We sell ready-to-fly toys online and want a quadcopter with a camera and propeller guards for beginners. It will be flown indoors and outdoors in calm air, and owners will crash it.

1. Volume is 60,000 a year. Factory cost is at most US$25 with battery and camera, without remote control or charger.
2. Assembled, it fits a space of 370 x 370 x 125 mm.
3. It weighs less than 250 g ready to fly, the limit of the lightest drone class in our markets.
4. It takes the pack we already sell: 60 x 28 x 13 mm, 40 g, 7.4 V, 750 mAh, 25C, with an XT30 plug on a lead. The owner removes it for charging without tools.
5. It flies for at least 6 minutes and draws no more than 35 W on average.
6. Full thrust is at least 1.6 times its weight.
7. The camera sends live pictures to a phone. The pilot tilts it in flight from level to straight down, and it must also do this standing on the floor. It comes off without tools.
8. At 1 m/s, a flat wall touches a guard before a propeller. A landing at 1 m/s breaks nothing.
9. A blocked propeller shuts the drives down before a motor or wire burns.
10. Lights show the pilot which end is the nose, and can be seen from below.
11. Hair and grass will get in. With a small screwdriver, the owner can clean the drives and change a propeller, guard, landing leg or motor.
12. Radio control works to 100 m in open air.

## Design

## What 250 g asks of each rotor

I budget 240 g. Each rotor then lifts 0.24 x 9.81 / 4 = 0.59 N in hover. A bump or landing at 1 m/s carries 0.5 x 0.24 x 1² = 0.12 J. If the craft stops within 5 mm, the mean force is 0.12 / 0.005 = 24 N, and one guard or one leg may take all of it. That is far above any thrust load, so crashes decide the plastics.

## Large, slow propellers and a gear

I choose two-bladed propellers 147 mm across, with shafts on a 163 mm square. This leaves 16 mm between neighbouring tips. Ideal hover power is about 2.2 W a rotor. I estimate 3.5 W at the shaft: 6 mN m at 5,600 rpm.

| Choice | Taken | Alternative | Why it loses |
|---|---|---|---|
| Drive | 10 x 20 mm brushed motor, geared 4.15:1 | Same motor, direct | 6 mN m / 1.7 mN m per A = 3.5 A; 0.6 ohm x 3.5² = 7.4 W of heat each, 30 W for four |
| Motor type | Brushed, one transistor each | Brushless, three-phase | Six transistors a motor, 24 against 4, under a US$25 limit |
| Guards | 131° arcs | Closed rings | At 83.5 mm radius, neighbours overlap (167 against 163 mm); the extra rim adds about 7 g of the 10 g in hand. Fingers overrule this, see the end |
| Tilt servo | Inside the camera case | In the body | A linkage through the belly would have to be undone each time the camera comes off |

The gears have module 0.3, with 13 and 54 teeth, so the centres are 0.3 x 67 / 2 = 10.05 mm apart.

| Axis | Needs | Drive gives |
|---|---|---|
| Rotor, hover | 6 mN m | 9 mN m steady |
| Rotor, full throttle, 7,800 rpm | 11 mN m | 15 mN m peak |
| Camera tilt | under 4.1 mN m (15 g at 27.8 mm) | 20 mN m steady, 60 stall |

Full throttle is above the steady rating, so it is for bursts only. Nothing times them yet: the controller must cut back to 9 mN m before a motor overheats.

## Holding shaft and motor in one piece

If the shells held the bearings, the gear centres would depend on several mouldings. Instead, one acetal carrier holds the motor and two 2 x 5 x 2.5 mm ball bearings, 19.8 mm apart between centres. Two screws hang it in the pod. They lie on a line through the shaft and resist tilt about that line poorly, so the top of the bearing tube also sits in a ring under the pod's roof, on three crush ribs.

Thrust pulls the 2 mm steel shaft up. The main gear's hub bears on the lower bearing, whose outer ring rests on a shoulder of the carrier. A brass collar above carries the rotor at rest. A cross screw drives the propeller.

## Two shells split along the arms

The body, arms and pods split on one horizontal seam. Each half draws straight from its mould, apart from two slides for the door's hinge, and the hollow arms take the wires. Walls are 1.1 mm with 1.5° of draft outside. A removable cup closes each pod from below and covers the gears.

The pack slides in from the tail under a tray that carries the main board. A foam pad fills the 2.1 mm above the pack. The door opens by pinching its flanks.

## Ground clearance under the camera

The camera pivots 36.5 mm above the floor, and its front sweeps about 28 mm from the pivot. That leaves about 8 mm when it looks down on the ground, and it sets the height of the skids. The belly is 50.5 mm up. Both skids are the same moulding, turned round.

The camera's bracket slides into four hooks under the belly and latches. Its plug stands about 4 mm out of the belly for two fingers.

## Materials and processes at 60,000 a year

| Pieces | Material | Process | What it asks of the shape, or why it is chosen |
|---|---|---|---|
| Shells, canopy, cups, tray, door, bracket, camera case | ABS | Injection moulding | Thin walls, draft, slides for the hinge, the door's slits and the bracket's ears |
| Guards | PA6 | Injection moulding | Parting along the spokes' undersides |
| Propellers, skids | PP | Injection moulding | Bend in a crash; cheap spares |
| Nose and arm lenses | PC | Injection moulding | Blue and clear |
| Carriers, main gears, servo horn | Acetal | Injection moulding | Holds size in damp air |
| Pinions | PA6 | Injection moulding | Pressed on a knurled shaft |
| Spinners | ABS | Injection moulding, painted | Snap over the hub |
| Rotor shafts | 420 stainless | Turned, milled, drilled, hardened, ground | Ground journals |
| Collars | Brass | Turned | One chucking |
| Pads | Foam | Die cut | Flat outlines |
| Boards | FR4 | Etched and soldered | Main board on a 30.5 mm hole square; arm lights and motor boards are of two kinds each, told apart by colour |

Motors, bearings, servo, camera head, WiFi module, power switch, connectors, grommets, hinge pin, shaft clips and screws are bought. All screws are ordered with the cross recess of the 1.2 mm size.

## Current, wires and a blocked rotor

A stalled motor would draw 7.4 / 0.6 = 12 A. The controller reads a 30 milliohm shunt for each motor, holds it to 2.5 A, and stops all four after 0.3 s at that limit. Four motors and the electronics take 11 A at most. The plug carries 15 A and the pack gives 0.75 x 25 = 19 A.

Each arm carries a motor pair and a light pair, pressed into forks in the lower shell. The motor pair ends in a plug in the pod. Four camera wires pass through a hollow pivot and hang in a slack loop. The main board floats in silicone grommets, which keep rotor vibration from its inertial sensor.

## Building and servicing

1. Arm lenses, lights (blue in front, red behind), switch board, tray and main board go into the lower shell, and the leads are plugged in.
2. The upper shell, with nose lens and canopy, goes on.
3. Each finished drive is plugged in, pushed up into its pod and held by two screws. The cups follow, then the screws that close the shells.
4. Pack, door, camera, skids, guards, propellers and spinners follow.

To change a motor, the owner removes the propeller, the cup (two screws) and the carrier (two screws). The shells stay shut.

## Check against the brief

| Need | Verdict |
|---|---|
| 1. Cost | Not costed; the parts and assembly must be priced against US$25 before release. Brushed motors with one transistor each, and one mould each for all guards, skids, cups and arm lenses, serve it |
| 2. Size | Met: 330 x 330 x 111 mm, within 370 x 370 x 125 mm |
| 3. Mass | 240 g estimated; to be weighed, with 10 g in hand before the guards grow |
| 4. Pack | Met: bay about 29 mm wide for the 28 mm pack, pinch door, pull tab, plug joined in the hand |
| 5. Flight, power | Rotors at most 4 x 1 A x 7.4 V = 30 W, camera and lights about 3 W: 33 W estimated. Using 80% of the pack, 0.75 x 0.8 x 7.4 / 35 W = 7.6 min; to be tested |
| 6. Thrust | (7,800 / 5,600)² = 1.9 times weight; to be tested |
| 7. Camera | Tilt of 0 to 90° (on the floor too, with about 8 mm to spare) and tool-free removal met; picture to be tested |
| 8. Wall | Met for a flat upright wall: the rim stands 10 mm beyond the tips. Pitched more than about 33° toward the wall, a blade touches first; the new guards must cover that too. Whether the rim gives less than its 10 mm at 1 m/s has to be worked out |
| 8. Landing | To be tested |
| 9. Blocked rotor | Open at low throttle: below about 2.5 x 0.6 / 7.4 = 20%, a blocked motor stays under 2.5 A and isn't stopped, yet it bears only 1.55 A steadily. The controller must also catch a motor that draws current without turning. The rest is to be tested |
| 10. Lights | Met in colour and place, with brightness in daylight to be tested: the blue nose shows the heading from the front and sides. The arm lights are seen from below, where four alike would not tell nose from tail, so the front pair shines blue and the rear pair red. This makes two kinds of light board; each has the colour of its light, which keeps them apart |
| 11. Service | Partly met: the screws run from 1.2 to 2.2 mm, and with their usual recesses would need more than one screwdriver. They all have one cross recess, small enough for the 1.2 mm screw; whether it still drives the 2.2 mm screws has to be tested. A motor is changed together with its carrier, so spare motors are sold as finished drives, with shaft and gears. The wrong kind would turn its rotor backwards: the board on the motor's end is white for clockwise rotors and green for anticlockwise ones |
| 12. Range | 31 mm quarter-wave aerial; to be tested |

Besides the controller's two gaps named above (untimed bursts, and a rotor blocked at low throttle), one weak spot I can't accept:

- The rims lie about 14 mm below the blade tips, and gaps of about 105 mm remain between guards. A chair leg or a finger can reach a blade. The guards must keep fingers off the blades; whether that fits the 10 g and 2 W in hand has to be worked out. The model below doesn't have these guards, and can't be released without them.

Weak spots I accept for now:

- The pack's centre is 13 mm behind the middle. Alone it moves the balance 40 x 13 / 240 = 2.2 mm aft, so the rear rotors work slightly harder.
- The camera plug's wires hang ahead of the lens, above and to one side. A wide picture may show them. This stays open until a trial picture is taken; if they show, the wires must be clipped up out of view.

design.py (build123d, millimetres) builds the pieces and their assembly, and ends with product, the parts list, where each made piece names the folder of its shop programs. Its other words: bodies: what moves as one, the first standing still; joins: how the copies of a body hold; joints: a tree, each at 0 in the pose drawn; after: joints that move first; holds_by: the pair that keeps a setting, or hand, or load; stops: copies that meet at the end of a range; couples: gears, screws, belts and cables; cables: drawn only; order: each copy with the way it comes from, and how far; show: about six seconds of the product at work; limbs: a latch, tab or flap that bends as part of its piece; yearly: how many are made in a year; spec: the ratings, loads, sizes and flows of such a product; drives: what moves each axis; tools: tool points with their payload; balances: it walks, flies, swims or balances. Part 1 of 3:

FILE: design.py
"""Camera quadcopter: four geared brushed rotors, moulded shells, and a camera that a servo tilts."""

import functools
import math
from bisect import bisect
from itertools import accumulate

from build123d import *


# ---------------------------------------------------------------- airframe
# The nose points to -y. Heights are measured from the seam between the two shells.
SEAM = 68  # above the floor
SPAN = 81.5  # rotor shafts from both middle planes
REACH = SPAN * math.sqrt(2)  # rotor shafts from the middle, along the arms
WALL = 1.1
DRAFT = 1.5  # outer faces
RIB = 1
RIB_DRAFT = 0.8  # ribs, bosses and holes
SHUT_DRAFT = 3  # open ends and windows, where the halves of a mould shut on each other
COVE, ROOT, TIGHT_ROOT = 0.6, 0.5, 0.3  # radii of the inside corners: between walls, at the roots of ribs and bosses, and where room is short
GAP = 0.1  # between mouldings that lie against each other
BELLY = -17.5  # flat underside
FLOOR = BELLY + WALL

# y, half width, crown, its fullness, side ridges from the middle, their rise, keel, its fullness
HULL = [
    (-54.5, 4, 2.6, 2.4, 1, 0, 2.5, 2.4),
    (-54.1, 9, 5.4, 2.6, 1.6, 0, 4.5, 2.5),
    (-53, 13.3, 8.3, 2.9, 2.2, 0, 6.5, 2.6),
    (-51, 16.7, 11.6, 3.2, 2.8, 0, 8.7, 2.7),
    (-48, 19, 15.2, 3.3, 3.6, 0.2, 11.2, 2.8),
    (-41, 21.6, 19.7, 3.4, 5.3, 1.2, 15.5, 2.9),
    (-32, 23.2, 22.5, 3.4, 7.2, 1.8, 18.3, 3),
    (-20, 23.9, 23.7, 3.4, 9.3, 2.1, 19, 3),
    (-3, 23.6, 21.9, 3.6, 9.4, 2.1, 19, 3),
    (17, 22.3, 17.6, 4.1, 8.2, 1.8, 19, 3),
    (35, 20.3, 13.4, 4.3, 6.4, 1.2, 19, 3.6),
    (45, 18.6, 11, 4.2, 5.4, 0.3, 18.6, 4.4),
    (52, 16.9, 9, 4, 4.6, 0, 16, 4),
    (56, 14.6, 7, 3.6, 3.6, 0, 12, 3.4),
    (57.8, 10.2, 5, 3, 2.4, 0, 7.5, 2.8),
    (58.3, 5, 2.8, 2.4, 1.2, 0, 3, 2.4),
]
RIDGE_FLANK = 7  # width over which a side ridge falls into the shoulder
RIDGE_EASE = 0.1  # inside the canopy the ridges are rounded off, and lower by this share of their rise
CHIN = 2.4  # the nose lens stands on the upper shell at this height
CANOPY_EDGE = [(-47.8, CHIN), (-45.2, 8.8), (-41.8, 12.6), (-36, 14.7), (-28, 15.3), (0, 14.7), (25, 12), (45, 7.2), (62, 1)]  # y, z
LENS_BAND, LENS_HORN, LENS_INNER = 6.8, 11.8, 15.6  # top of the blue band, top of its raised ends, where these begin
LENS_WALL = 1.2
CHIN_LINE, LINE_W = (19.1, -47.9), 0.5  # the canopy's edge runs on down the chin as a fine groove

# along the diagonal, flank toward the neighbouring arm, flank toward nose or tail, crest's place, crest, keel
ARM = [
    (22, -7.4, 19, 0, 12.6, 8.5),
    (32, -6.1, 17.8, 0.3, 12.4, 8.2),
    (45, -5.4, 14.3, 1, 11, 7.6),
    (57, -5.6, 11.3, 1.2, 9.7, 7.1),
    (72, -6.1, 9.1, 0.9, 8.5, 6.6),
    (88, -6.8, 7.9, 0.4, 7.6, 6.2),
    (104, -7.1, 7.2, 0, 7, 5.9),
]
ARM_FULL = (1.8, 2.2)  # fullness above and below the seam
NECK_BLEND, ROOT_BLEND = 2, 1.5  # radii: arm to pod, front arm to hull
CORNERS = [(1, -1), (-1, -1), (-1, 1), (1, 1)]  # front left, front right, rear right, rear left

# Pods, with +x pointing outward along the arm: z, barrel's radius, reach of the bulge over the motor, the bulge's radius
POD_UPPER = [(0, 15, 19.2, 8.2), (4.3, 14.7, 18.8, 7.9), (8.6, 14.1, 18.2, 7.5), (13, 13.1, 17.5, 7), (17.3, 11.8, 16.7, 6.4)]
POD_LOWER = [(0, 15, 19.2, 8.2), (-3.6, 14.7, 18.8, 8), (-7.2, 13.9, 17.9, 7.6), (-10.8, 12.4, 15.8, 6.6), (-14.4, 10, 12.4, 5)]
POD_TOP, POD_BOTTOM = POD_UPPER[-1][0], POD_LOWER[-1][0]
POD_EDGE = [(16.1, 12.2, 16.95, 6.55), (16.95, 11.65, 16.45, 6.1), (POD_TOP, 10.6, 15.45, 5.1)]  # outside, these round off the last row
CUP_EDGE = [(-13.4, 10.7, 13.4, 5.5), (-14.1, 9.9, 12.4, 4.8), (POD_BOTTOM, 8.8, 11.2, 3.8)]
POD_BLEND, CAP_EDGE = 7, 1.6  # radii: barrel to bulge, top edge of the guard's cap
CAP_FOOT, CAP_WALL = 8.4, 1  # the guard's cap covers the outer half of the pod from this height
CAP_BEAD = (14.6, 1.2)  # radius and height of the bead round its foot
CUP_LINE = 105  # half of the arc of a fine groove round the cup
RING_BORE, RING_OUTER, RING_TOP = 6.8, 9.2, 17.6  # ring round the propeller's stem
RING_FOOT = 12  # inside the pod the ring reaches down round the bearing tube, and holds the rotor's axis upright
RING_RIB_W, RING_RIB_H = 0.8, 0.15  # it bears on three crush ribs, which take up the scatter of both mouldings

# Guards
GUARD_R, RIM_WALL, RIM_FOOT, RIM_TOP = 83.5, 1.4, 11, 14.4
RIM_ARC, RIM_SLANT = 65.5, 4.5  # half of the rim's arc; its ends are cut back this far at the bottom
SPOKE_PITCH = 53
# radius, half width, underside, top
SPOKE = [(12.6, 2.9, 8.5, 13), (14.2, 2.5, 8.6, 12.5), (16, 2, 9.2, 12), (19, 1.8, 9.5, 11.8), (35, 1.7, 9.4, 11.6), (55, 1.6, 9.2, 11.4), (70, 1.6, 9.8, 12), (77.5, 2, 10.6, 12.8), (81, 3.1, 11.1, 13.3), (82.6, 4.4, 11.2, 13.5)]

# Propellers, drawn turning anticlockwise: radius, leading edge y and z, trailing edge y and z, thickness
BLADE = [
    (3, 2.6, 30.8, -2.6, 29.4, 2),
    (7, 4, 32.6, -2.3, 28.5, 1.9),
    (13, 7.6, 34.6, -2.4, 27.3, 1.6),
    (20, 9.7, 35, -3.5, 26.3, 1.5),
    (27, 10.6, 34.4, -4.7, 26.1, 1.4),
    (40, 10.8, 33, -5.8, 26.9, 1.3),
    (54, 10, 31.5, -5, 27.9, 1.1),
    (64, 8.7, 30.4, -3.4, 28.3, 1),
    (69, 7.3, 29.8, -2.3, 28.4, 0.9),
    (72, 5.2, 29.3, -1.6, 28.5, 0.8),
    (73.5, 2.2, 28.9, -1, 28.5, 0.8),
]
BLADE_LAND, CAMBER = 0.6, 0.04  # blunt edges; camber as a share of the chord
BLADE_ANGLES = [29, 63, 227, 239]
HANDS = [-1, 1, -1, 1]  # 1 turns anticlockwise, seen from above
HUB_D, HUB_FOOT, HUB_TOP = 10.6, 28.8, 31.8
STEM_D, STEM_FOOT, STEM_TOP = 5.2, 17, 26.6
SPIGOT_D, SPIGOT_H, SPIGOT_BORE, SPIGOT_SLIT = 6.4, 6.8, 3.8, 1  # carries the spinner; slit crosswise into four springy fingers
HUB_CORE = (30.2, 26.8)  # between these heights the spigot's bore narrows into the stem
PIPS, PIP_Z, PIP, PIP_R, SPINNER_PLAY = 6, 4.5, 0.22, 1.2, 0.03  # the spinner slides on, and its pips catch in a groove of the fingers
SPINNER = [(5.6, 0), (5.35, 3), (4.5, 6.4), (3.1, 9.2), (1.7, 10.7), (0, 11.2)]  # radius, height

# Skids, from the floor: y and z of the leg's middle line, its inner and outer edge x, its thickness
LEG = [
    (36.5, 60, 23.4, 36.2, 4),
    (37.8, 53, 21, 36.9, 4),
    (39.1, 46.5, 26.4, 37.6, 4),
    (40.6, 39, 30.8, 38.5, 4),
    (42.5, 28, 34, 39.8, 4),
    (44.4, 18, 36.6, 41.5, 4),
    (46.2, 9.5, 39.2, 43.6, 4.2),
    (46.4, 5.4, 41, 45.2, 4.3),
    (44.4, 2.7, 42.2, 46.4, 4.3),
    (40.5, 2.1, 42.5, 46.7, 4.2),
]
SKID_SEAT = LEG[0][1] - SEAM  # the pads under the arms
FOOT_SCREW, FOOT_W, FOOT_T = ((LEG[0][2] + LEG[0][3]) / 2, 31.6), 6, 3  # lug that screws each leg to its pad, midway between the leg's edges
FOOT_PEG = 2.3  # length of the peg beside it
FAR_PEG_W, FOOT_FLOAT = 2.2, 0.3  # one leg locates the skid; the other's peg is this narrow, and its hole slotted this far each way
FOOT_ON_ARM = (FOOT_SCREW[1] + FOOT_SCREW[0]) / math.sqrt(2), (FOOT_SCREW[1] - FOOT_SCREW[0]) / math.sqrt(2)

# ---------------------------------------------------------------- fastenings
SCREW, PILOT, CLEAR, BOSS = 1.7, 1.35, 1.95, 3.6  # thread-forming screws for plastics
SMALL_SCREW, SMALL_PILOT, SMALL_CLEAR = 1.4, 1.1, 1.6
BIG_SCREW, BIG_PILOT, BIG_CLEAR, BIG_BOSS, BIG_DEPTH = 2.2, 1.75, 2.4, 4.6, 5.8
WELL, WELL_BOSS, WELL_SEAT = 4, 5.8, -4  # sunk screw heads under the arms
SPIGOT = 0.8  # the upper shell's bosses reach this far into the lower ones
ARM_SCREWS = [(48, 3), (93, 0)]  # along and across the arm; the first well also takes the skid's peg, the second the cup's lug
LUG_W, LUG_L, LUG_TOP = 4.2, 6, WELL_SEAT + WALL
LUG_END = ARM_SCREWS[1][0] - REACH - LUG_W / 2 + 0.5  # from the shaft; the lug ends in a flat, which leaves room in the well for the gate's vestige
ARM_END = -16.6  # from the shaft; here the lower arm's flanks stop short of the cup
ARM_PILOTS = (9.1, 5.9)  # their holes are cored up to the wall
POD_SCREW, POD_SEAT = 11.9, -7.6  # from the shaft; its well opens a notch in the cup's side
GUARD_SCREW, GUARD_SEAT, DISH_D, DISH_FOOT = 7.8, 16.5, 4.2, 15.4
CANOPY_SCREWS = [(9, -31, 13.6), (-9, -31, 13.6), (9, 31, 6.8), (-9, 31, 6.8)]  # x, y, foot of the canopy's boss
CANOPY_PILOTS = (6.2, 6.2, 5.3, 5.3)
DECK_WINDOW = (5, 17.2, -22, 20)  # x from and to, y from and to; the leads rise through it
MOTOR_FORKS, LAMP_FORK = [(48, 7.4), (90.3, 4.3)], (48, -1.4)  # along and across a lower arm; they hold the leads clear of seam and bosses
FORK_SLOT, FORK_FOOT, FORK_TOP = 1, -1.7, 1.2
GATE_PIP, BELLY_STUD, STUD_D = (0, -8), (0, -13.8), 3.4  # the shells' sprues stand here; the stud is the camera bracket's stop

# ---------------------------------------------------------------- pod openings
VENT_R, VENT_W, VENT_ARC = 7.4, 1.7, (110, 154)  # two arc slots in the top
SLOT_W, SLOT_FOOT, SLOT_TOP, SLOT_ANGLE = 2.2, 7.8, 15.7, 43  # the motor's can shows through two slots in the bulge
SILL_X, SILL_D = -10.6, 13.6  # under each slot the wall is relieved inside to this circle, from which the mould's shut-off leans in
DRAIN_R, DRAIN_D = 5.2, 2.8  # holes in the cup's floor

# ---------------------------------------------------------------- rotor drive
MODULE, GEAR_TEETH, PINION_TEETH, SHIFT, BACKLASH = 0.3, 54, 13, 0.3, 0.1
RATIO = GEAR_TEETH / PINION_TEETH
CENTRES = MODULE * (GEAR_TEETH + PINION_TEETH) / 2  # the motor stands this far inboard of the shaft
GEAR_FOOT, GEAR_FACE, GEAR_HUB_D, GEAR_HUB_FOOT = -11.4, 2.5, 3.8, -11.8
GEAR_SPOKES, GEAR_GATES = 5, 5  # each spoke is gated on a pip at this radius; the clip slides in between two of them
PINION_FOOT, PINION_FACE, PINION_BORE, PINION_WAY = -11.9, 3.5, 0.99, 5.2  # the motor shaft's knurl bites into the bore
MOTOR_D, MOTOR_L, MOTOR_SHAFT, MOTOR_OUT, MOTOR_FACE = 10, 20, 1, 5, -7  # coreless 1020, shaft down
TERMINAL_TABS, TAB_D, TAB_SEAT = [(0, 2.4), (0, -2.4)], 0.7, MOTOR_L + 1.2  # its two solder tabs, and their shoulders
TERMINAL_D, TERMINAL_PADS = 8.6, [(2.3, 1.5), (2.3, -1.5)]  # the round board on them, and its holes for the leads
TERMINAL_FLAT, KEY_Y = 3.4, 1.3  # a flat on that board lies against two ribs in the pod's roof, which key the motor
MOTOR_PRESS, MOTOR_STOP = 0.09, 15.3  # on diameter; a post in the pod's roof ends at this height over the motor's board
BT2, BT2_X = (6.2, 3.2, 7, 4), 5.5  # BT2.0 pair in each motor's lead: width, height, socket's length, plug's grip; it stands on edge this far from the shaft
JAW_W, JAW_BARB, JAW_HEAD = 3, 0.5, 1.4  # the carrier's clip for it
SEAT, CRUSH_W = 2.9, 1  # length of the undrafted land at the foot of the motor's seat; width of the three ribs above it
SHAFT_D, SHAFT_FLAT, SHAFT_FOOT, SHAFT_TOP = 2, 1.7, -12.9, 25.2  # it ends just above its cross hole, which thus bears little bending
JOURNAL = SHAFT_D - 0.01  # ground to +0 -0.005, it slips through the bearings
CROSS_Z, CROSS_SCREW, CROSS_HOLE, CROSS_PILOT, CROSS_SEAT = 23.5, 1.2, 1.25, 1, 2.4
BEARING_D, BEARING_W = 5, 2.5  # MR52ZZ, 2 x 5 x 2.5, bore +0 -0.008
BALL_CIRCLE, BALL = 3.5, 0.8
COLLAR_SEAT = SHAFT_D + 0.02  # above the bearings the shaft is this thick, so that the collar is a press fit
CLIP_GROOVE, CLIP_D, CLIP_T, GROOVE_W = 1.5, 4, 0.4, 0.8  # DIN 6799; the clip bears on the groove's lower flank, and the gear covers the rest
CLIP_FOOT = GEAR_HUB_FOOT - GAP - CLIP_T
TUBE_D, TUBE_FOOT, TUBE_TOP = 6.8, -8, 14.3
TUBE_SEAT = RING_BORE - 0.02  # the tube's top and the ring's ribs have one slow taper; the bearing swells the tube to a snug fit
END_PLAY, GEAR_LEAD_IN = 0.2, 0.3
FLAT_END = TUBE_FOOT - END_PLAY - GEAR_LEAD_IN  # the gear is pressed on until the floor of its lead-in meets this shoulder, which keeps the end play
COLLAR_D, COLLAR_L, COLLAR_CHAMFER, SHAFT_CHAMFER = 3.8, 2.5, 0.15, 0.2
PLATE_FOOT, PLATE_T, EAR_R, SLEEVE_D, SLEEVE_TOP = -4, 1, 11.3, 11.7, 3  # the carrier's plate, its two screws, the motor's sleeve
PRESS, PIN_PRESS = 0.05, 0.02  # on diameter, where steel is pushed into a moulding

# ---------------------------------------------------------------- lights
PCB, THIN_PCB = 1, 0.8
LAMP_AT, LAMP_SEAT = (70.5, 1.3), -3.5  # along and across the arm; seat of the lens's flange
LAMP_L, LAMP_W, LAMP_DEEP = 28, 6, 3.9  # the lens as it shows under the arm
FLANGE_L, FLANGE_W, FLANGE_T, LAMP_PEG, PEG_D = 36.4, 8, 1, 16, 1.4
STRIP_L, STRIP_W, STRIP_LEADS = 36, 7, [(-12, -0.8), (-12, 0.8)]
STRIP_OUTLINE = (STRIP_L, -STRIP_W / 2, STRIP_W / 2, 3)
LAMP_RIBS = (-7, 10)  # ribs of the upper shell that hold the strip down
NOSE_Y, NOSE_W, NOSE_FOOT, NOSE_TOP, NOSE_LEADS = -42, 24, -5, 8.4, [(-8.2, -2), (-6.8, -2)]
NOSE_OUTLINE = (NOSE_W, NOSE_FOOT, NOSE_TOP, 0.5)
TONGUE_W, TONGUE_Y = 12, -51.4  # the nose lens's tongue, in a slot behind the chin

# ---------------------------------------------------------------- battery, boards and door
PACK_L, PACK_W, PACK_H, PACK_FOOT, PACK_END = 60, 28, 13, -15.4, 43
PACK_TAB = (10, 6, 0.3)  # the tab of its wrap, by which it is drawn out
BAY = PACK_W / 2 + 0.6
PAD_W, PAD_Y, PAD_T, PAD_SQUEEZE, PAD_RAMP = 24, (11, 17), 3, 0.3, 0.8  # foam under the tray holds the pack down and lets it swell; a ramp guards its edge
TRAY_FOOT, TRAY_T, TRAY_W, TRAY_SCREW = PACK_FOOT + PACK_H + PAD_T * (1 - PAD_SQUEEZE), 1, 40, (18, 11)
TRAY_TOP = TRAY_FOOT + TRAY_T
SHELF_W, SHELF_END = 28, 39.5  # the slack of the board's battery lead lies here, above the pack
POWER_LEAD, POWER_FORK = 1.5, 20.5  # 20 AWG; a fork on the tray grips it
BOARD, BOARD_HOLES, BOARD_HOLE, BOARD_FOOT = 38, 30.5, 4, 3.5  # the flight controllers' standard, 30.5 square with holes for grommets
BOARD_TOP = BOARD_FOOT + PCB
DAMPER_BORE, DAMPER_D, DAMPER_TOP, DAMPER_SQUEEZE = 3, 5.6, 5.8, 0.3  # each grommet sits round a post; the screw seats on the post, and squeezes it this much a side
WASHER_D, WASHER_T = 5, 0.4  # the collar of that screw's head
PITCH, SOCKET_H, PLUG_H, PIN_HOLE = 1.25, 4.2, 5.5, 0.5  # Molex PicoBlade 53047 and 51021
XH_PITCH, XH_SOCKET_H, XH_PLUG_H, XH_HOLE = 2.5, 7, 9.8, 0.95  # JST B4B-XH-A and XHP-4
XH_HALF, XH_SIDES = 6.2, (-3.4, 2.35)  # half of the socket's length; its sides from the row of pins
CAMERA_LEAD = 0.9  # 28 AWG, over its insulation, to suit the plug's crimp contacts, SXH-001T-P0.6
SOCKET_X, LAMP_SOCKET_Y = 14.7, 3.1
LAMP_SOCKETS = [(x * SOCKET_X, y * LAMP_SOCKET_Y, -90 * x) for x, y in CORNERS] + [(-7.5, -SOCKET_X, 180)]  # x, y, angle
HARNESS_SOCKET = (3, -SOCKET_X, 180)
MOTOR_PADS, MOTOR_HOLE = [[(x * 15.2, y * v) for v in (10.2, 7.6)] for x, y in CORNERS], 0.8  # plus and minus of each arm's lead
VOLTS, MOTOR_AMPS, SHUNT_OHMS = 7.4, 2.5, 0.03  # the controller reads each motor's current on a shunt, and holds it to this
MAIN_OUTLINE = (BOARD, -BOARD / 2, BOARD / 2, 2)
BOARD_CORNERS = [(x * BOARD_HOLES / 2, y * BOARD_HOLES / 2) for x, y in CORNERS]
POWER_PADS, POWER_HOLE = [(-2.5, 15.6), (2.5, 15.6)], 1.2
AERIAL_PAD, LEAD_HOLE = (10.2, -15.8), 0.7
BAROMETER, FOAM, FOAM_H = (-7.5, -7.5), 5, 4
FOAM_CORNER = 0.8
XT30, XT30_AT = (10.2, 5.2, 8, 6), (-9, 50, -2.8)  # XT30U pair: width, height, socket's length, plug's grip; it is plugged in the hand, and tucked in behind the pack
SWITCH_X, SWITCH_Y, SWITCH_H, SWITCH_TRAVEL, SWITCH_PINS, SWITCH_LEGS = 5.5, -28.5, 4.5, 2, (-2, 0, 2), (-4.1, 4.1)
BELLY_BOARD = (30, -7.2, 8.4, 1.5)  # width, front and rear edge from the switch, corner radius
BELLY_FOOT, BELLY_SCREW, BELLY_HOLE = -11.8, 12, 2
CAMERA_SOCKET = (5.6, 0, 90)  # on that board, which lies face down; its plug stands out under the belly for two fingers
HARNESS_HOLES = [((k - 3.5) * 1.6, 6.8) for k in range(6)]
DOOR_Y, HINGE_Z, HINGE_R, HINGE_PIN, HINGE_L, KNUCKLE_L, KNURL_L = 43.6, -19.7, 2, 1.5, 16, 10, 2.4
DOOR_OPEN, DOOR_FINGER = 110, 5  # the finger under the knuckle meets the belly
LIP_W, LIP_END = 10, 60  # the door is pushed shut by this lip
CATCH_X, CATCH_Y, CATCH_TIP, CATCH_Z, BARB = 15.5, 35, 32.7, (-9.6, -3.2), 0.8
CATCH_T, CATCH_RIB, CATCH_BEND, CATCH_RAKE = 1.1, 1.4, 4, math.tan(math.radians(10))
SLIT_X, SLIT_END, SLIT_Z = 12.2, 50, (-11, -10)  # a slit frees each flank of the door, which carries a catch
GRIPS = [(19.2, 45.2), (18.7, 47.4), (18.2, 49.6)]  # x and y of the ribs at which finger and thumb press the flanks in

# ---------------------------------------------------------------- camera
PIVOT = (0, 12, -31.5)
TILT = 90
HOOK_X, HOOK_LIP, HOOK_L, HOOKS = 11.2, 1.5, 4, (-12, 26)  # four hooks under the belly take the bracket
LEAD_IN, NOTCH_ROOM = (1.2, 0.5), 0.8  # length and height of the chamfers on hooks and bracket; room beside the rear hooks as the bracket is offered up
BRACKET_T, LATCH_Y, LATCH_W, LATCH_T, LATCH_ROOT, LATCH_TIP, LATCH_NAIL = 1.2, 31.3, 9, 1.6, 17.4, 35, 1.5
LATCH_BARB = (6, 3.2, 1)  # width, length, depth in the belly
BRACKET_TOP = BELLY - GAP
BRACKET_FOOT = BRACKET_TOP - BRACKET_T
EARS, EAR_T, EAR_W, HORN_FACE = (-11.9, 14), 1.6, 9.6, 17  # the ears' inner faces; seat of the horn's arm
EAR_ROOT, YOKE_T = (-2, 17.2), 1.8  # the ears widen to this, on a thicker yoke
CASE_VENTS, CASE_VENT_W, CASE_VENT_L, CASE_VENT_PITCH = 4, 1.4, 12, 4
CASE_W, CASE_FRONT, CASE_REAR, CASE_WALL = 23.2, -26, 11.2, 1.1
CASE_ABOVE, CASE_BELOW = 8.6, 10.6  # heights of the two halves
TRUNNION_D, TRUNNION_BORE, TRUNNION_END = 6.6, 4.4, -13.7
CASE_SCREW, BEZEL_D, BEZEL_END, OPTIC_D, HEAD = (6.6, -20.4), 10, -27.8, 6, 8.4
SERVO_X, SERVO_Y, SERVO_W, SERVO_EARS, SERVO_EAR_X = (-8, 5.1), (-15, 5), 8.6, 3.7, (1.5, 2.7)  # 4.3 g micro servo
HEAD_BACK, HEAD_RIBS, HEAD_NIP = SERVO_Y[0] - SERVO_EARS - GAP, 3, 0.04  # two ribs in each half clamp the camera's square head
WIFI, WIFI_TOP, WIFI_SHIELD, WIFI_HOLD = 20, -5.4, (12, 13, 2.3), -10  # the module lies shield down on four ledges, with air above and below; two ribs hold it down
SPLINE_D, SPLINE_X, SPLINE_TEETH = 3.9, (8.6, 11.5), 20
HORN_D, HORN_ARM, HORN_T, HORN_START, HORN_WEB = 6, 8.5, 1.2, 9, 1.2


# ================================================================ sections and lofted bodies
def even(rows, count, turning=slice(0, 3)):
    """Rows at even steps, on curves that pass through the given ones and never overshoot them."""
    steps = [math.dist(a[turning], b[turning]) for a, b in zip(rows, rows[1:])]
    rates = [[(v - u) / h for u, v in zip(a, b)] for a, b, h in zip(rows, rows[1:], steps)]
    slopes = [rates[0], *([2 * p * q / (p + q) if p * q > 0 else 0 for p, q in zip(a, b)] for a, b in zip(rates, rates[1:])), rates[-1]]
    out = []
    for i in range(count):
        s, k = i * sum(steps) / (count - 1), 0
        while k < len(steps) - 1 and s > steps[k]:
            s, k = s - steps[k], k + 1
        t, h = s / steps[k], steps[k]
        out.append([(1 + 2 * t) * (1 - t) ** 2 * a + t * (1 - t) ** 2 * h * p + t * t * (3 - 2 * t) * b + t * t * (t - 1) * h * q
                    for a, b, p, q in zip(rows[k], rows[k + 1], slopes[k], slopes[k + 1])])
    return out


def spaced(points, count):
    """count + 1 points at even distances along a fine polyline."""
    run = [0, *accumulate(math.dist(a, b) for a, b in zip(points, points[1:]))]
    spots = [(bisect(run, s := run[-1] * k / count) - 1, s) for k in range(1, count)]
    inner = [tuple(a + (b - a) * (s - run[i]) / (run[i + 1] - run[i]) for a, b in zip(points[i], points[i + 1])) for i, s in spots]
    return [points[0], *inner, points[-1]]


def quarter(wide, high, full):
    """A quarter of a superellipse from (wide, 0) to (0, high), leaning in by the draft. full: 2 an ellipse, 4 nearly square."""
    lean = math.tan(math.radians(DRAFT)) * abs(high)
    turns = [(math.cos(k * math.pi / 400) ** (2 / full) if k < 200 else 0, math.sin(k * math.pi / 400) ** (2 / full)) for k in range(201)]
    return [((wide - lean * s) * c, high * s) for c, s in turns]


def curve(points):
    return Edge.make_spline([Vector(p) for p in points], parameters=list(range(len(points))))


def closed(edges):
    """The edges, and a straight line back to their start."""
    return Wire([*edges, Edge.make_line(edges[-1] @ 1, edges[0] @ 0)])


def arch(x, y0, y1, peak, base, high, full):
    """A section across x that stands on z = base from y0 to y1, and is highest (or deepest) at y = peak."""
    fine = [(peak + u, v) for u, v in quarter(y1 - peak, high, full)] + [(peak - u, v) for u, v in quarter(peak - y0, high, full)[-2::-1]]
    return closed([curve([(x, y, base + z) for y, z in spaced(fine, 12)])])


def hull_rows(inset):
    shorter = 1 - inset / HULL[-1][0]
    return [(y * shorter, half - inset, crown - inset, full, ridge, rise, keel - inset, keel_full) for y, half, crown, full, ridge, rise, keel, keel_full in even(HULL, 40)]


@functools.cache
def upper_hull(inset=0.0, eased=False):
    """The body above the seam, with its three ridges; inset gives a body that far inside, and eased rounds the ridges off."""
    sections = []
    for y, half, crown, full, ridge, rise, _, _ in hull_rows(inset):
        base = quarter(half, crown - rise, full)
        under = lambda x: next(b[1] + (a[1] - b[1]) * (x - b[0]) / (a[0] - b[0]) for a, b in zip(base, base[1:]) if b[0] <= x)
        fade = min(RIDGE_FLANK, 0.7 * (half - ridge))
        flank = [(x, z + rise * max(1 - (x - ridge) / fade, 0) ** 2) for x, z in base if x > ridge + 0.01] + [(ridge, under(ridge) + rise)]
        valley = [(ridge * t, under(ridge * t) + rise * (1 - 1.6 * t * (1 - t))) for t in (1, 0.75, 0.5, 0.25, 0)]
        flank = spaced(flank, 9)
        if eased:
            right = [(x, y, z - RIDGE_EASE * rise * (x in (ridge, 0))) for x, z in flank + valley[1:]]
            sections.append(closed([curve(right + [(-x, y, z) for x, _, z in right[-2::-1]])]))
        else:
            sections.append(closed([curve([(side * x, y, z) for x, z in points]) for side, points in ((1, flank), (1, valley), (-1, valley[::-1]), (-1, flank[::-1]))]))
    return Solid.make_loft(sections)


@functools.cache
def lower_hull(inset=0.0):
    sections = [arch(y, -half, half, 0, 0, -keel, full).rotate(Axis.Z, 90) for y, half, _, _, _, _, keel, full in hull_rows(inset)]
    return Solid.make_loft(sections).split(Plane.XY.offset(BELLY + inset)).solid()


@functools.cache
def under_canopy(inset=0.0):
    """All that lies below the canopy's edge, as seen from the side."""
    with BuildPart() as below:
        with BuildSketch(Plane.YZ):
            with BuildLine():
                edge = Spline([(y + inset * max(0, (-28 - y) / 19), z - inset) for y, z in CANOPY_EDGE])
                Polyline(edge @ 1, (70, (edge @ 1).Y), (70, -10), (-70, -10), (-70, CHIN - inset), edge @ 0)
            make_face()
        extrude(amount=40, both=True)
    return below.part


def creases(body):
    """The edges off z = 0 at which two faces of a body meet at an angle."""
    normals = lambda edge: [face.normal_at(edge @ 0.5) for face in body.faces() if edge in face.edges()]
    return [edge for edge in body.edges() if abs((edge @ 0.5).Z) > 0.01 and len(pair := normals(edge)) == 2 and pair[0].get_angle(pair[1]) > 10]


def leaving(room, features, radius=ROOT):
    """The room with these ribs or bosses left standing in it, rounded at their roots."""
    with BuildPart() as rest:
        add(room)
        add(features, mode=Mode.SUBTRACT)
        fillet([edge for edge in rest.edges(Select.NEW) if abs((edge @ 0.5).Z) > 0.01], radius)
    return rest.part


def loop(points):
    return Wire([Edge.make_spline([Vector(p) for p in points], periodic=True, parameters=list(range(len(points) + 1)))])


def pod_outline(z, barrel, reach, bulge, inset):
    """A barrel and the bulge over the motor, blended by two hollow arcs."""
    centre, barrel, bulge, blend = bulge - reach, barrel - inset, bulge - inset, POD_BLEND + inset
    x = ((barrel + blend) ** 2 - (bulge + blend) ** 2 + centre**2) / (2 * centre)
    y = math.sqrt((barrel + blend) ** 2 - x * x)
    first, second = math.atan2(y, x), math.atan2(y, x - centre)
    arcs = [(0, 0, barrel, 0, first), (x, y, blend, first + math.pi, second + math.pi), (centre, 0, bulge, second, math.pi)]
    fine = [(u + r * math.cos(t := a + (b - a) * k / 80), v + r * math.sin(t)) for u, v, r, a, b in arcs for k in range(80)]
    half = spaced(fine + [(centre - bulge, 0)], 14)
    return loop([(u, v, z) for u, v in half] + [(u, -v, z) for u, v in half[-2:0:-1]])


def barrel(inset):
    """The upper pod's round barrel, that far inside its skin."""
    with BuildPart() as body:
        with BuildSketch(Plane.XZ) as section:
            with BuildLine():
                side = Spline([(r - inset * 1.03, z * (1 - inset / POD_TOP)) for z, r, _, _ in POD_UPPER])
                Polyline(side @ 1, (0, POD_TOP - inset), (0, 0), side @ 0)
            make_face()
            fillet(section.vertices().group_by(Axis.Y)[-1].sort_by(Axis.X)[-1], max(CAP_EDGE - inset, 0.5))
        revolve()
    return body.part


@functools.cache
def pod(side, inset=0.0):
    """The pod above (1) or below (-1) the seam; above, its outer half steps in for the guard's cap."""
    rows, edge = (POD_UPPER, POD_EDGE) if side > 0 else (POD_LOWER, CUP_EDGE)
    if not inset:
        rows = even(rows[:-1] + edge, 20, slice(0, 2))
    with BuildPart() as body:
        add(Solid.make_loft([pod_outline(z * (1 - inset / abs(rows[-1][0])), *sizes, inset) for z, *sizes in rows]))
        if side > 0:
            add(block(-inset, 20, -20, 20, CAP_FOOT - GAP - inset, 20) - barrel(CAP_WALL + GAP + inset), mode=Mode.SUBTRACT)
            if inset == WALL:  # the hollow's corners under the roof and under the step
                skin = body.faces().sort_by(SortBy.AREA)[-1]
                fillet([edge for edge in skin.edges() if math.isclose((edge @ 0).Z, (edge @ 1).Z, abs_tol=0.01) and (edge @ 0).Z > 1], COVE)
    return body.part


@functools.cache
def arm(side, inset=0.0):
    """An arm along +x from the craft's middle; above the seam it is one with its pod."""
    sections = [arch(s + (s < ARM[0][0] + 0.1) * inset, y0 + inset, y1 - inset, peak if side > 0 else (y0 + y1) / 2, 0, crest - inset if side > 0 else inset - keel, ARM_FULL[side < 0])
                for s, y0, y1, peak, crest, keel in even(ARM, 8, slice(0, 1))]
    with BuildPart() as body:
        add(Solid.make_loft(sections))
        if side > 0:
            add(pod(side, inset).moved(Location((REACH, 0))))
            if not inset:
                fillet(body.edges(Select.NEW).sort_by(Axis.Z)[-1], NECK_BLEND)
    return body.part


def four(shape):
    """A shape of one arm, in all four corners: the arms mirror about both middle planes."""
    rear = shape.rotate(Axis.Z, 45)
    front = shape.mirror(Plane.XZ).rotate(Axis.Z, -45)
    return [front, rear.rotate(Axis.Z, 180), front.rotate(Axis.Z, 180), rear]


def block(x0, x1, y0, y1, z0, z1):
    return Solid.make_box(x1 - x0, y1 - y0, z1 - z0, Plane((x0, y0, z0)))


def rod(start, way, d, length):
    return Solid.make_cylinder(d / 2, length, Plane(start, z_dir=way))


def post(x, y, tip, root, d, draft=RIB_DRAFT):
    """An upright boss, or the pin that cores a hole: d across at its tip, and wider toward its root."""
    length = abs(root - tip)
    if not draft:
        return rod((x, y, tip), (0, 0, root - tip), d, length)
    return Solid.make_cone(d / 2, d / 2 + length * math.tan(math.radians(draft)), length, Plane((x, y, tip), z_dir=(0, 0, root - tip)))


def rib(x0, x1, y0, y1, tip, root, draft=RIB_DRAFT):
    """An upright rib or pad, or the steel that cores a slot: that size at its tip, and wider toward its root."""
    grow = abs(root - tip) * math.tan(math.radians(draft))
    outline = lambda z, g: Wire.make_polygon([(x0 - g, y0 - g, z), (x1 + g, y0 - g, z), (x1 + g, y1 + g, z), (x0 - g, y1 + g, z)])
    return Solid.make_loft([outline(tip, 0), outline(root, grow)], ruled=True)


def oval(x, y, angle, run, width, tip, root):
    """A boss or well that runs on from a round end at (x, y) into a wall: that wide at its tip, and wider toward its root."""
    with BuildPart() as body:
        with BuildSketch(Plane((x, y, tip), x_dir=Vector(1, 0).rotate(Axis.Z, angle), z_dir=(0, 0, root - tip))):
            with Locations((run / 2, 0)):
                SlotCenterToCenter(run, width)
        extrude(amount=abs(root - tip), taper=-RIB_DRAFT)
    return body.part


def blade_rows():
    return even(BLADE, 26, slice(0, 2))


def blade_section(r, lead_y, lead_z, trail_y, trail_z, thick):
    """Five points of the cambered mean line, from the trailing to the leading edge, each with the half thickness there."""
    chord, steep = math.hypot(lead_y - trail_y, lead_z - trail_z), math.hypot(1, (lead_z - trail_z) / (lead_y - trail_y))
    return [(Vector(r, trail_y + (lead_y - trail_y) * t, trail_z + (lead_z - trail_z) * t + CAMBER * chord * 4 * t * (1 - t)),
             (BLADE_LAND + (thick - BLADE_LAND) * share) * steep / 2) for t, share in ((0, 0), (0.25, 0.65), (0.5, 1), (0.75, 0.9), (1, 0))]


@functools.cache
def blade():
    sections = []
    for row in blade_rows():
        line = blade_section(*row)
        top, under = (curve([p + (0, 0, way * half) for p, half in line[::way]]) for way in (1, -1))
        sections.append(closed([top, Edge.make_line(top @ 1, under @ 0), under]))
    return Solid.make_loft(sections)


def leg_rows():
    return even(LEG, 24, slice(0, 2))


def leg_section(y, z, inner, outer, thick, across):
    """An oval about the leg's middle line; across is the direction of its thickness."""
    q = spaced(quarter((outer - inner) / 2, thick / 2, 2.5), 4)
    ring = q[:-1] + [(-u, v) for u, v in q[:0:-1]] + [(-u, -v) for u, v in q[:-1]] + [(u, -v) for u, v in q[:0:-1]]
    return loop([Vector((inner + outer) / 2 + u, y, z) + across * v for u, v in ring])


@functools.cache
def leg():
    """One leg with its bend, and half of the runner."""
    rows = leg_rows()
    ways = [Vector(0, a[1] - b[1], b[0] - a[0]).normalized() for a, b in zip(rows, rows[2:])]
    ways = [Vector(0, 1, 0) if row[1] > 20 else way for row, way in zip(rows, [ways[0], *ways])] + [Vector(0, 0, -1)]
    sections = [leg_section(*row, way) for row, way in zip(rows, ways)]
    with BuildPart() as body:
        add(Solid.make_loft(sections))
        extrude(Face(sections[-1]), amount=LEG[-1][0], dir=(0, -1, 0))
    return body.part


def on_arm(corner, along, across, z=0):
    """A point of an arm in the shells' coordinates; across counts toward nose or tail."""
    return corner[0] * (along - across) / math.sqrt(2), corner[1] * (along + across) / math.sqrt(2), z


def pilot(x, y, tip, mouth, d=PILOT):
    """The drafted hole for a thread-forming screw, d across halfway down."""
    return post(x, y, tip, mouth, d - 0.05)


def both(shape):
    return [shape, shape.mirror(Plane.YZ)]


def slot(x, y, length, width, z0, z1):
    with BuildPart() as body:
        with BuildSketch(Plane((x, y, z0))):
            SlotOverall(length, width)
        extrude(amount=z1 - z0)
    return body.part


def prism(plane, corners, length):
    with BuildPart() as body:
        with BuildSketch(plane):
            Polygon(*corners, align=None)
        extrude(amount=length, dir=plane.z_dir)
    return body.part


# ================================================================ shells
def motor_keys():
    """Two ribs under the pod's roof, each with a lead-in for the flat of the motor's board."""
    x, foot = -CENTRES - TERMINAL_FLAT - GAP, MOTOR_FACE + MOTOR_L + 0.4
    return [prism(Plane.XZ.offset(y - RIB / 2), [(x - 4, foot), (x - 0.7, foot), (x, foot + 0.7), (x, 17), (x - 4, 17)], RIB) for y in (KEY_Y, -KEY_Y)]


def upper_arm_room():
    """The hollow of an upper arm and pod, with its bosses and ribs left standing."""
    with BuildPart() as room:
        add(leaving(arm(1, WALL), [post(s, w, 0, 13, BOSS) for s, w in ARM_SCREWS]))
        for s in (LAMP_AT[0] + ds for ds in LAMP_RIBS):
            add([rib(s - RIB / 2, s + RIB / 2, -9, 12, 4.2, 11), rib(s - RIB / 2, s + RIB / 2, LAMP_AT[1] - 1.5, LAMP_AT[1] + 1.5, -1, 11)], mode=Mode.SUBTRACT)
        with Locations((REACH, 0)):
            for boss in (post(POD_SCREW, 0, 0, 17, BOSS), rib(POD_SCREW, 16, -1.3, 1.3, 0, 17),
                         post(GUARD_SCREW, 0, 10, 17, 3.2), rib(GUARD_SCREW, POD_SCREW, -1.2, 1.2, 10, 17), post(GUARD_SCREW, 0, DISH_FOOT - WALL, 17, DISH_D + 2),
                         post(0, 0, RING_FOOT, 17, RING_OUTER - 0.2), rib(0, GUARD_SCREW, -1, 1, RING_FOOT, 17), *motor_keys(),
                         post(0.5 - CENTRES, 0, MOTOR_STOP, 17, 1.4), *(oval(0, side * EAR_R, side * 90, 6, BOSS, 0, 17) for side in (1, -1))):  # the carrier hangs on the last two
                add(boss, mode=Mode.SUBTRACT)
    return room.part


def at_slots(shape):
    """A shape whose +x points away from the motor's axis, at both slots of a pod."""
    return [shape.moved(Location((-CENTRES, 0), 180 + side * SLOT_ANGLE)) for side in (1, -1)]


def slot_shut():
    """The cone on which the mould's halves pass each other in a pod's slots."""
    return post(SILL_X, 0, SLOT_FOOT, RING_TOP, SILL_D, -SHUT_DRAFT)


def tube_seat():
    """The room for the bearing tube's top in the pod's ring, between three ribs and with a lead-in."""
    top, wide = TUBE_TOP + 1, RING_BORE + 2 * RING_RIB_H
    with BuildPart() as seat:
        add(post(0, 0, top, RING_FOOT, wide))
        with PolarLocations(0, 3):
            add(rib(1, wide, -RING_RIB_W / 2, RING_RIB_W / 2, RING_FOOT, top), mode=Mode.SUBTRACT)
        add([post(0, 0, top, RING_FOOT, RING_BORE), post(0, 0, RING_FOOT + 0.5, RING_FOOT - 0.1, RING_BORE, 35)])
    return seat.part


def upper_arm_openings():
    with BuildPart() as openings:
        add([pilot(s, w, top, -1) for (s, w), top in zip(ARM_SCREWS, ARM_PILOTS)])
        with Locations((REACH, 0)):
            add([pilot(POD_SCREW, 0, 7, -1), *(pilot(0, side * EAR_R, 6, PLATE_FOOT) for side in (1, -1))])
            add(pilot(GUARD_SCREW, 0, 10.9, 18, SMALL_PILOT))
            add(post(GUARD_SCREW, 0, DISH_FOOT, 18, DISH_D + 2 * GAP))
            add([post(0, 0, RING_FOOT, 19, RING_BORE, 0), tube_seat()])
            add(at_slots(block(4.5, 10, -SLOT_W / 2, SLOT_W / 2, SLOT_FOOT, SLOT_TOP)))
            add([strip - slot_shut() for strip in at_slots(block(4.5, 10, -SLOT_W / 2, SLOT_W / 2, SLOT_TOP, POD_TOP))])  # each slot's upper lip stands back to that cone
            add([strip & post(SILL_X, 0, SLOT_FOOT, 3, SILL_D) for strip in at_slots(rib(4.5, 10, -SLOT_W / 2, SLOT_W / 2, SLOT_FOOT, 3))])
        with BuildSketch(Plane((REACH, 0, 15.5))):
            for start in (VENT_ARC[0], -VENT_ARC[1]):
                SlotArc(Edge.make_circle(VENT_R, start_angle=start, end_angle=start + VENT_ARC[1] - VENT_ARC[0]), VENT_W)
        extrude(amount=3)
    return openings.part


def canopy_wells(grow=0.0):
    return [post(x, y, z - grow, 18, BOSS + 2 * GAP + 2 * grow) for x, y, z in CANOPY_SCREWS]


def deck_openings():
    x0, x1, y0, y1 = DECK_WINDOW
    with BuildPart() as openings:
        with BuildSketch(Plane.XY.offset(9.5)):
            with Locations(*[(side * (x0 + x1) / 2, (y0 + y1) / 2) for side in (1, -1)]):
                RectangleRounded(x1 - x0, y1 - y0, 3)
        extrude(amount=8)
        add([block(-13, 13, -49, -44.2, 0.5, 13), block(-13, 13, -45, -42.9, 0.5, 9)])  # the nose lights shine through here
        add(block(-TONGUE_W / 2 - GAP, TONGUE_W / 2 + GAP, TONGUE_Y - GAP, TONGUE_Y + 1 + GAP, 0.5, 4))
    return openings.part


def deck_room():
    """The hollow of the body under the deck, with the wells of the canopy's screws and two pads that hold the nose board down."""
    with BuildPart() as room:
        add(upper_hull(WALL))
        add(under_canopy(WALL), mode=Mode.INTERSECT)
        fillet(room.edges(Select.NEW), TIGHT_ROOT)
    return leaving(room.part, [post(x, y, z - WALL, 18, WELL_BOSS) for x, y, z in CANOPY_SCREWS]) - both(rib(7, 9, NOSE_Y - 1, NOSE_Y + 1, NOSE_TOP + GAP, 14))


def make_upper_shell():
    with BuildPart() as shell:
        add(upper_hull() & under_canopy())
        arms = four(arm(1))
        add(arms[:2])
        fillet(shell.edges(Select.NEW).sort_by(Axis.Z)[-2:], ROOT_BLEND)
        add(arms[2:])
        add(deck_room(), mode=Mode.SUBTRACT)
        add(four(upper_arm_room()), mode=Mode.SUBTRACT)
        lamp_top = LAMP_SEAT + FLANGE_T + THIN_PCB
        proud = [post(REACH, 0, RING_TOP, POD_TOP - 2 * WALL, RING_OUTER, 0), *(post(s, w, -SPIGOT, 0, BOSS - 0.1, 3) for s, w in ARM_SCREWS),
                 *(oval(REACH, side * EAR_R, side * 90, 0.5, BOSS - 0.2, PLATE_FOOT + PLATE_T, 0) for side in (1, -1)),  # they also centre the cup
                 *(block(LAMP_AT[0] + ds - RIB / 2, LAMP_AT[0] + ds + RIB / 2, LAMP_AT[1] - 1.5, LAMP_AT[1] + 1.5, lamp_top, 0) for ds in LAMP_RIBS)]
        add([*(copy for feature in proud for copy in four(feature)), post(*GATE_PIP, RING_TOP, 14.4, STUD_D, 3)])
        add([*four(upper_arm_openings()), deck_openings(), *canopy_wells(), *both(post(*CHIN_LINE, -0.1, CHIN + 0.3, LINE_W, 2))], mode=Mode.SUBTRACT)
        add([post(x, y, z - 2, z, CLEAR, 0) for x, y, z in CANOPY_SCREWS], mode=Mode.SUBTRACT)
    return shell.part


def lower_arm_room():
    with BuildPart() as room:
        add(leaving(arm(-1, WALL), [post(*ARM_SCREWS[0], 0, -9, WELL_BOSS) + post(*FOOT_ON_ARM, SKID_SEAT + BIG_DEPTH + 1, -9, BIG_BOSS), oval(*ARM_SCREWS[1], 0, LUG_L, LUG_W + 2.2, 0, -9)]))
        add(slot(*LAMP_AT, FLANGE_L + 0.4, FLANGE_W + 0.4, -9, LAMP_SEAT), mode=Mode.SUBTRACT)
        add([post(LAMP_AT[0] + side * LAMP_PEG, LAMP_AT[1], -1.2, LAMP_SEAT, PEG_D) for side in (1, -1)], mode=Mode.SUBTRACT)
        add([rib(s - RIB / 2, s + RIB / 2, -9, 15, 0, -9) for s, _ in MOTOR_FORKS], mode=Mode.SUBTRACT)
    return room.part


def lower_arm_wells(grow=0.0):
    """What is sunk into an arm from below."""
    return [post(*ARM_SCREWS[0], WELL_SEAT + grow, -10, WELL + 2 * grow), oval(*ARM_SCREWS[1], 0, LUG_L, LUG_W + 2 * GAP + 2 * grow, LUG_TOP + grow, -10),
            pilot(*FOOT_ON_ARM, SKID_SEAT + BIG_DEPTH + grow, -10, BIG_PILOT + 2 * grow)]


def cup_room():
    """What a lower arm leaves free at its end, so that the cup's rim passes it from below."""
    (_, _, reach, bulge), keel = POD_LOWER[0], -ARM[-2][-1]
    with BuildPart() as room:
        with Locations((REACH, 0)):
            add([post(bulge - reach, 0, keel, 1, 2 * (bulge + GAP), SHUT_DRAFT), rib(ARM_END, 0, -10, 10, keel, 1, SHUT_DRAFT)])
    return room.part


def fork_slot(plane, width, foot, top):
    """The slot that leads are pressed into, with a flared mouth, through a rib that stands on the plane's middle."""
    half = [(width / 2, foot), (width / 2, top - 0.5), (width / 2 + 0.4, top)]
    return prism(plane.offset(-RIB), half + [(-u, v) for u, v in half[::-1]], 2 * RIB)


def lower_arm_openings():
    with BuildPart() as openings:
        add(lower_arm_wells())
        add([fork_slot(Plane((s, w, 0), (0, 1, 0), (1, 0, 0)), FORK_SLOT, FORK_FOOT, FORK_TOP) for s, w in (*MOTOR_FORKS, LAMP_FORK)])
        for s, w in ARM_SCREWS:
            add([post(s, w, -5, 1, CLEAR, 0), post(s, w, -SPIGOT, 1, BOSS + GAP, 3)])
        add(slot(*LAMP_AT, LAMP_L + 2 * GAP, LAMP_W + 2 * GAP, -9, LAMP_SEAT + 0.5))
    return openings.part


def skid_pad():
    """The flat under an arm's root that a leg and its flange lie on."""
    y, _, inner, outer, thick = LEG[0]
    with BuildPart() as pad:
        with BuildSketch(Plane.XY.offset(SKID_SEAT)):
            with Locations(((inner + outer) / 2, y)):
                SlotOverall(outer - inner + 0.4, thick + 1.2)
            with Locations((FOOT_SCREW[0], (FOOT_SCREW[1] + y) / 2)):
                SlotCenterToCenter(y - FOOT_SCREW[1], FOOT_W + 0.4, 90)
            with Locations(on_arm((1, 1), *ARM_SCREWS[0])[:2]):
                Circle(WELL_BOSS / 2 + 0.2)
        extrude(amount=4.5, taper=-2)
    return pad.part.rotate(Axis.Z, -45)


def belly_room():
    (x, y), front = TRAY_SCREW, PACK_END - PACK_L - 0.3
    pillar = lambda y: post(x, y, TRAY_FOOT, BELLY, BOSS + 0.2) + [rib(BAY, x, y - RIB / 2, y + RIB / 2, TRAY_FOOT - 0.5, BELLY), rib(x, 25, y - 1.1, y + 1.1, TRAY_FOOT - 0.5, BELLY)]
    runners = rib(-9, 9, front - RIB, front, -8, BELLY) + both(rib(5.5, 5.5 + RIB, front - 0.2, DOOR_Y + 1, PACK_FOOT, BELLY))  # the pack's front stop, and the two ribs that it slides on
    room = leaving(lower_hull(WALL), [*both(rib(BAY, 25, 29, 29 + RIB, -9, BELLY)), *both(rib(NOSE_W / 2 - 1.4, NOSE_W / 2 + 1.1, NOSE_Y - 1.5, NOSE_Y + 1.5, -1, BELLY))])
    room = leaving(room, [*both(pillar(y)), *both(pillar(-y))], TIGHT_ROOT)
    room = leaving(room, runners)
    return room - both(post(BELLY_SCREW, SWITCH_Y, BELLY_FOOT, BELLY - 1, BOSS))


def hook_windows():
    """The core reaches through the floor here to form the upper face of each hook's lip, and the chamfer at its mouth."""
    lip, (run, drop) = BRACKET_FOOT - GAP, LEAD_IN
    side = lambda y: [(y, lip), (y + HOOK_L - run, lip), (y + HOOK_L, lip - drop), (y + HOOK_L, FLOOR + 0.5), (y, FLOOR + 0.5)]
    return [w for y in HOOKS for w in both(prism(Plane.YZ.offset(HOOK_X - HOOK_LIP), side(y), HOOK_LIP))]

def hinge_lug():
    with BuildPart() as lug:
        with BuildSketch(Plane.YZ.offset(KNUCKLE_L / 2 + 0.2)):
            with Locations((DOOR_Y, HINGE_Z)):
                Circle(HINGE_R)
            Polygon((DOOR_Y - HINGE_R + 0.2, HINGE_Z - 0.8), (DOOR_Y - 0.2, HINGE_Z), (DOOR_Y - 0.2, BELLY + 0.5), (DOOR_Y - 4, BELLY + 0.5), align=None)
        extrude(amount=(HINGE_L - KNUCKLE_L) / 2 - 0.2)
    return lug.part


def catch_rib():
    x, run = CATCH_X + CATCH_T + GAP, 4
    with BuildPart() as body:
        with BuildSketch(Plane.XY.offset(CATCH_Z[1] + 0.3)):
            Polygon((x, CATCH_Y), (x + run, CATCH_Y + run * CATCH_RAKE), (x + run, CATCH_Y + CATCH_RIB + run * CATCH_RAKE), (x, CATCH_Y + CATCH_RIB), align=None)
        extrude(amount=BELLY - CATCH_Z[1], taper=-RIB_DRAFT)
    return body.part


def door_cut(offset):
    """All that lies behind the split between belly and door, which leans forward for the draft of both."""
    split_at = lambda z: (DOOR_Y + offset - (z - BELLY) * math.tan(math.radians(SHUT_DRAFT)), z)
    return prism(Plane.YZ.offset(-22), [split_at(HINGE_Z), (70, HINGE_Z), (70, 1), split_at(1)], 44)


def make_lower_shell():
    with BuildPart() as shell:
        add(lower_hull())
        add(four(arm(-1) + skid_pad()))
        fillet(shell.edges(Select.NEW).sort_by(Axis.Z)[:4], COVE)  # the arms' roots
        add(belly_room(), mode=Mode.SUBTRACT)
        add(four(lower_arm_room()), mode=Mode.SUBTRACT)
        add(four(cup_room()), mode=Mode.SUBTRACT)
        add(door_cut(-GAP), mode=Mode.SUBTRACT)
        catch = catch_rib() & lower_hull(WALL / 2)
        hooks = [block(HOOK_X - HOOK_LIP, HOOK_X + 1, y - (y < 0), y + HOOK_L, BRACKET_FOOT - GAP - 1.2, BELLY + 0.5) for y in HOOKS]
        add([copy for s, w in (*MOTOR_FORKS, LAMP_FORK) for copy in four(block(s - RIB / 2, s + RIB / 2, w - 1.6, w + 1.6, 0, FORK_TOP))])
        add([*(copy for feature in (catch, hinge_lug(), *hooks) for copy in both(feature)), post(*BELLY_STUD, HINGE_Z - HINGE_R, BELLY + 0.5, STUD_D, 2)])
        add(four(lower_arm_openings()), mode=Mode.SUBTRACT)
        add([*hook_windows(),
             block(-LATCH_BARB[0] / 2 - 0.3, LATCH_BARB[0] / 2 + 0.3, LATCH_Y - LATCH_BARB[1] - 0.2, LATCH_Y + GAP, BELLY - 1, FLOOR + 0.5),
             block(SWITCH_X - 1.25, SWITCH_X + 1.25, SWITCH_Y - 2.5, SWITCH_Y + 2.5, BELLY - 1, FLOOR + 0.5),  # the switch's lever
             block(XH_SIDES[0] - CAMERA_SOCKET[0] - 0.2, XH_SIDES[1] - CAMERA_SOCKET[0] + 0.2, SWITCH_Y - XH_HALF - 0.2, SWITCH_Y + XH_HALF + 0.2, BELLY - 1, FLOOR + 1),  # the camera's socket
             *both(pilot(BELLY_SCREW, SWITCH_Y, BELLY_FOOT - 4.6, BELLY_FOOT + 1)),
             *(pilot(x * TRAY_SCREW[0], y * TRAY_SCREW[1], TRAY_FOOT - 10, TRAY_FOOT + 1) for x, y in CORNERS),
             rib(-NOSE_W / 2 - GAP, NOSE_W / 2 + GAP, NOSE_Y - 0.5, NOSE_Y + 0.5, NOSE_FOOT, 0),
             rod((-10, DOOR_Y, HINGE_Z), (1, 0, 0), HINGE_PIN - PIN_PRESS, 20)], mode=Mode.SUBTRACT)
    return shell.part


def cup_well(grow=0.0):
    return oval(POD_SCREW, 0, 0, 6, WELL + 2 * grow, POD_SEAT + grow, POD_BOTTOM - 1)


def over_lug(start):
    """The cup's wall is open above its lug, where the arm's end hides it."""
    return rib(start, ARM_END, -LUG_W / 2 - 0.4, LUG_W / 2 + 0.4, LUG_TOP, 1, 3)


def make_pod_cup():
    """The gears' cover, which comes off with two screws. Its origin lies on the rotor's axis."""
    lug = ARM_SCREWS[1][0] - REACH
    with BuildPart() as cup:
        add([pod(-1), oval(lug, 0, 0, LUG_L, LUG_W, WELL_SEAT, LUG_TOP) & rib(LUG_END, 0, -LUG_W, LUG_W, WELL_SEAT - 1, 0)])
        with BuildPart(mode=Mode.SUBTRACT):
            add(pod(-1, WALL))
            for boss in (post(POD_SCREW, 0, 0, -8, BOSS + 0.5), rib(POD_SCREW, 16, -1.5, 1.5, 0, -8),
                         post(POD_SCREW, 0, POD_SEAT + WALL, -15, WELL_BOSS), rib(POD_SCREW + 0.5, 16, -2.75, 2.75, POD_SEAT + WALL, -15)):
                add(boss, mode=Mode.SUBTRACT)
        add([cup_well(), over_lug(lug)], mode=Mode.SUBTRACT)
        add([post(POD_SCREW, 0, -8, 1, CLEAR), post(lug, 0, -5, 0, CLEAR, 0)], mode=Mode.SUBTRACT)
        z, r, _, _ = POD_LOWER[1]
        with BuildSketch(Plane.XZ.rotated((0, 0, -CUP_LINE))):
            with Locations((r + GAP, z)):
                Circle(LINE_W / 2)
        revolve(revolution_arc=2 * CUP_LINE, mode=Mode.SUBTRACT)
        with PolarLocations(DRAIN_R, 4, 45):
            add(post(0, 0, POD_BOTTOM - 1, POD_BOTTOM + 1.5, DRAIN_D, 0), mode=Mode.SUBTRACT)
    return cup.part


def lens_front(grow=0.0):
    """The nose lens as seen from the front, drawn back through the nose: a band with two raised ends."""
    with BuildPart() as body:
        with BuildSketch(Plane.XZ.offset(38)) as outline:
            Polygon((-25, 0), (25, 0), (25, LENS_HORN + grow), (LENS_INNER - grow, LENS_HORN + grow), (LENS_INNER - grow, LENS_BAND + grow),
                    (grow - LENS_INNER, LENS_BAND + grow), (grow - LENS_INNER, LENS_HORN + grow), (-25, LENS_HORN + grow), align=None)
            fillet([v for v in outline.vertices() if abs(v.X) < 20], 1.5)
        extrude(amount=22)
    return body.part


def make_canopy():
    bosses = [post(x, y, z, 26, BOSS) for x, y, z in CANOPY_SCREWS]
    with BuildPart() as canopy:
        add(upper_hull())
        for room in (leaving(upper_hull(WALL, eased=True), bosses), under_canopy(-GAP) - bosses, lens_front(GAP)):
            add(room, mode=Mode.SUBTRACT)
        add([pilot(x, y, z + depth, z - 1) for (x, y, z), depth in zip(CANOPY_SCREWS, CANOPY_PILOTS)], mode=Mode.SUBTRACT)
    return canopy.part


def make_nose_lens():
    with BuildPart() as lens:
        add(upper_hull() - upper_hull(LENS_WALL))
        add(lens_front(), mode=Mode.INTERSECT)
        add(under_canopy(-GAP / 2), mode=Mode.SUBTRACT)
        add([block(-TONGUE_W / 2, TONGUE_W / 2, TONGUE_Y - 2.1, TONGUE_Y + 1, CHIN + GAP / 2, CHIN + 1.1), block(-TONGUE_W / 2, TONGUE_W / 2, TONGUE_Y, TONGUE_Y + 1, CHIN - 1.6, CHIN + 1)])
    return lens.part


def make_arm_lens():
    """Its origin lies on the seat of its flange."""
    with BuildPart() as lens:
        with BuildSketch():
            SlotOverall(LAMP_L, LAMP_W)
        extrude(amount=-LAMP_DEEP, taper=2)
        fillet(lens.faces().sort_by(Axis.Z)[0].edges(), 1.6)
        with BuildSketch():
            SlotOverall(FLANGE_L, FLANGE_W)
        extrude(amount=FLANGE_T)
        with BuildSketch(Plane.XY.offset(FLANGE_T)):
            SlotOverall(LAMP_L - 2, LAMP_W - 2)
        extrude(amount=-LAMP_DEEP, taper=2, mode=Mode.SUBTRACT)
        fillet(lens.faces().filter_by(Plane.XY).sort_by(Axis.Z)[1].edges(), 0.6)
        with GridLocations(2 * LAMP_PEG, 0, 2, 1):
            Hole(PEG_D / 2 + GAP)
    return lens.part


def door_catch():
    """A tongue with a barb that reaches forward behind a rib in the belly; both are raked, so that a knock of the pack draws them tighter."""
    x, y = CATCH_X + CATCH_T, CATCH_Y - GAP
    with BuildPart() as catch:
        with BuildSketch(Plane.XY.offset(CATCH_Z[1])):
            Polygon((CATCH_X, CATCH_TIP), (x - 0.1, CATCH_TIP), (x + BARB, y - 0.5), (x + BARB, y + BARB * CATCH_RAKE), (x, y), (x, DOOR_Y + 0.5), (CATCH_X, DOOR_Y + 0.5), align=None)
        extrude(amount=CATCH_Z[0] - CATCH_Z[1], taper=RIB_DRAFT)
    return catch.part


def door_slit(reach):
    """It ends round, where the flank bends most."""
    width = SLIT_Z[1] - SLIT_Z[0]
    return block(SLIT_X, reach, DOOR_Y - 0.6, SLIT_END - width / 2, *SLIT_Z) + rod((SLIT_X, SLIT_END - width / 2, sum(SLIT_Z) / 2), (1, 0, 0), width, reach - SLIT_X)
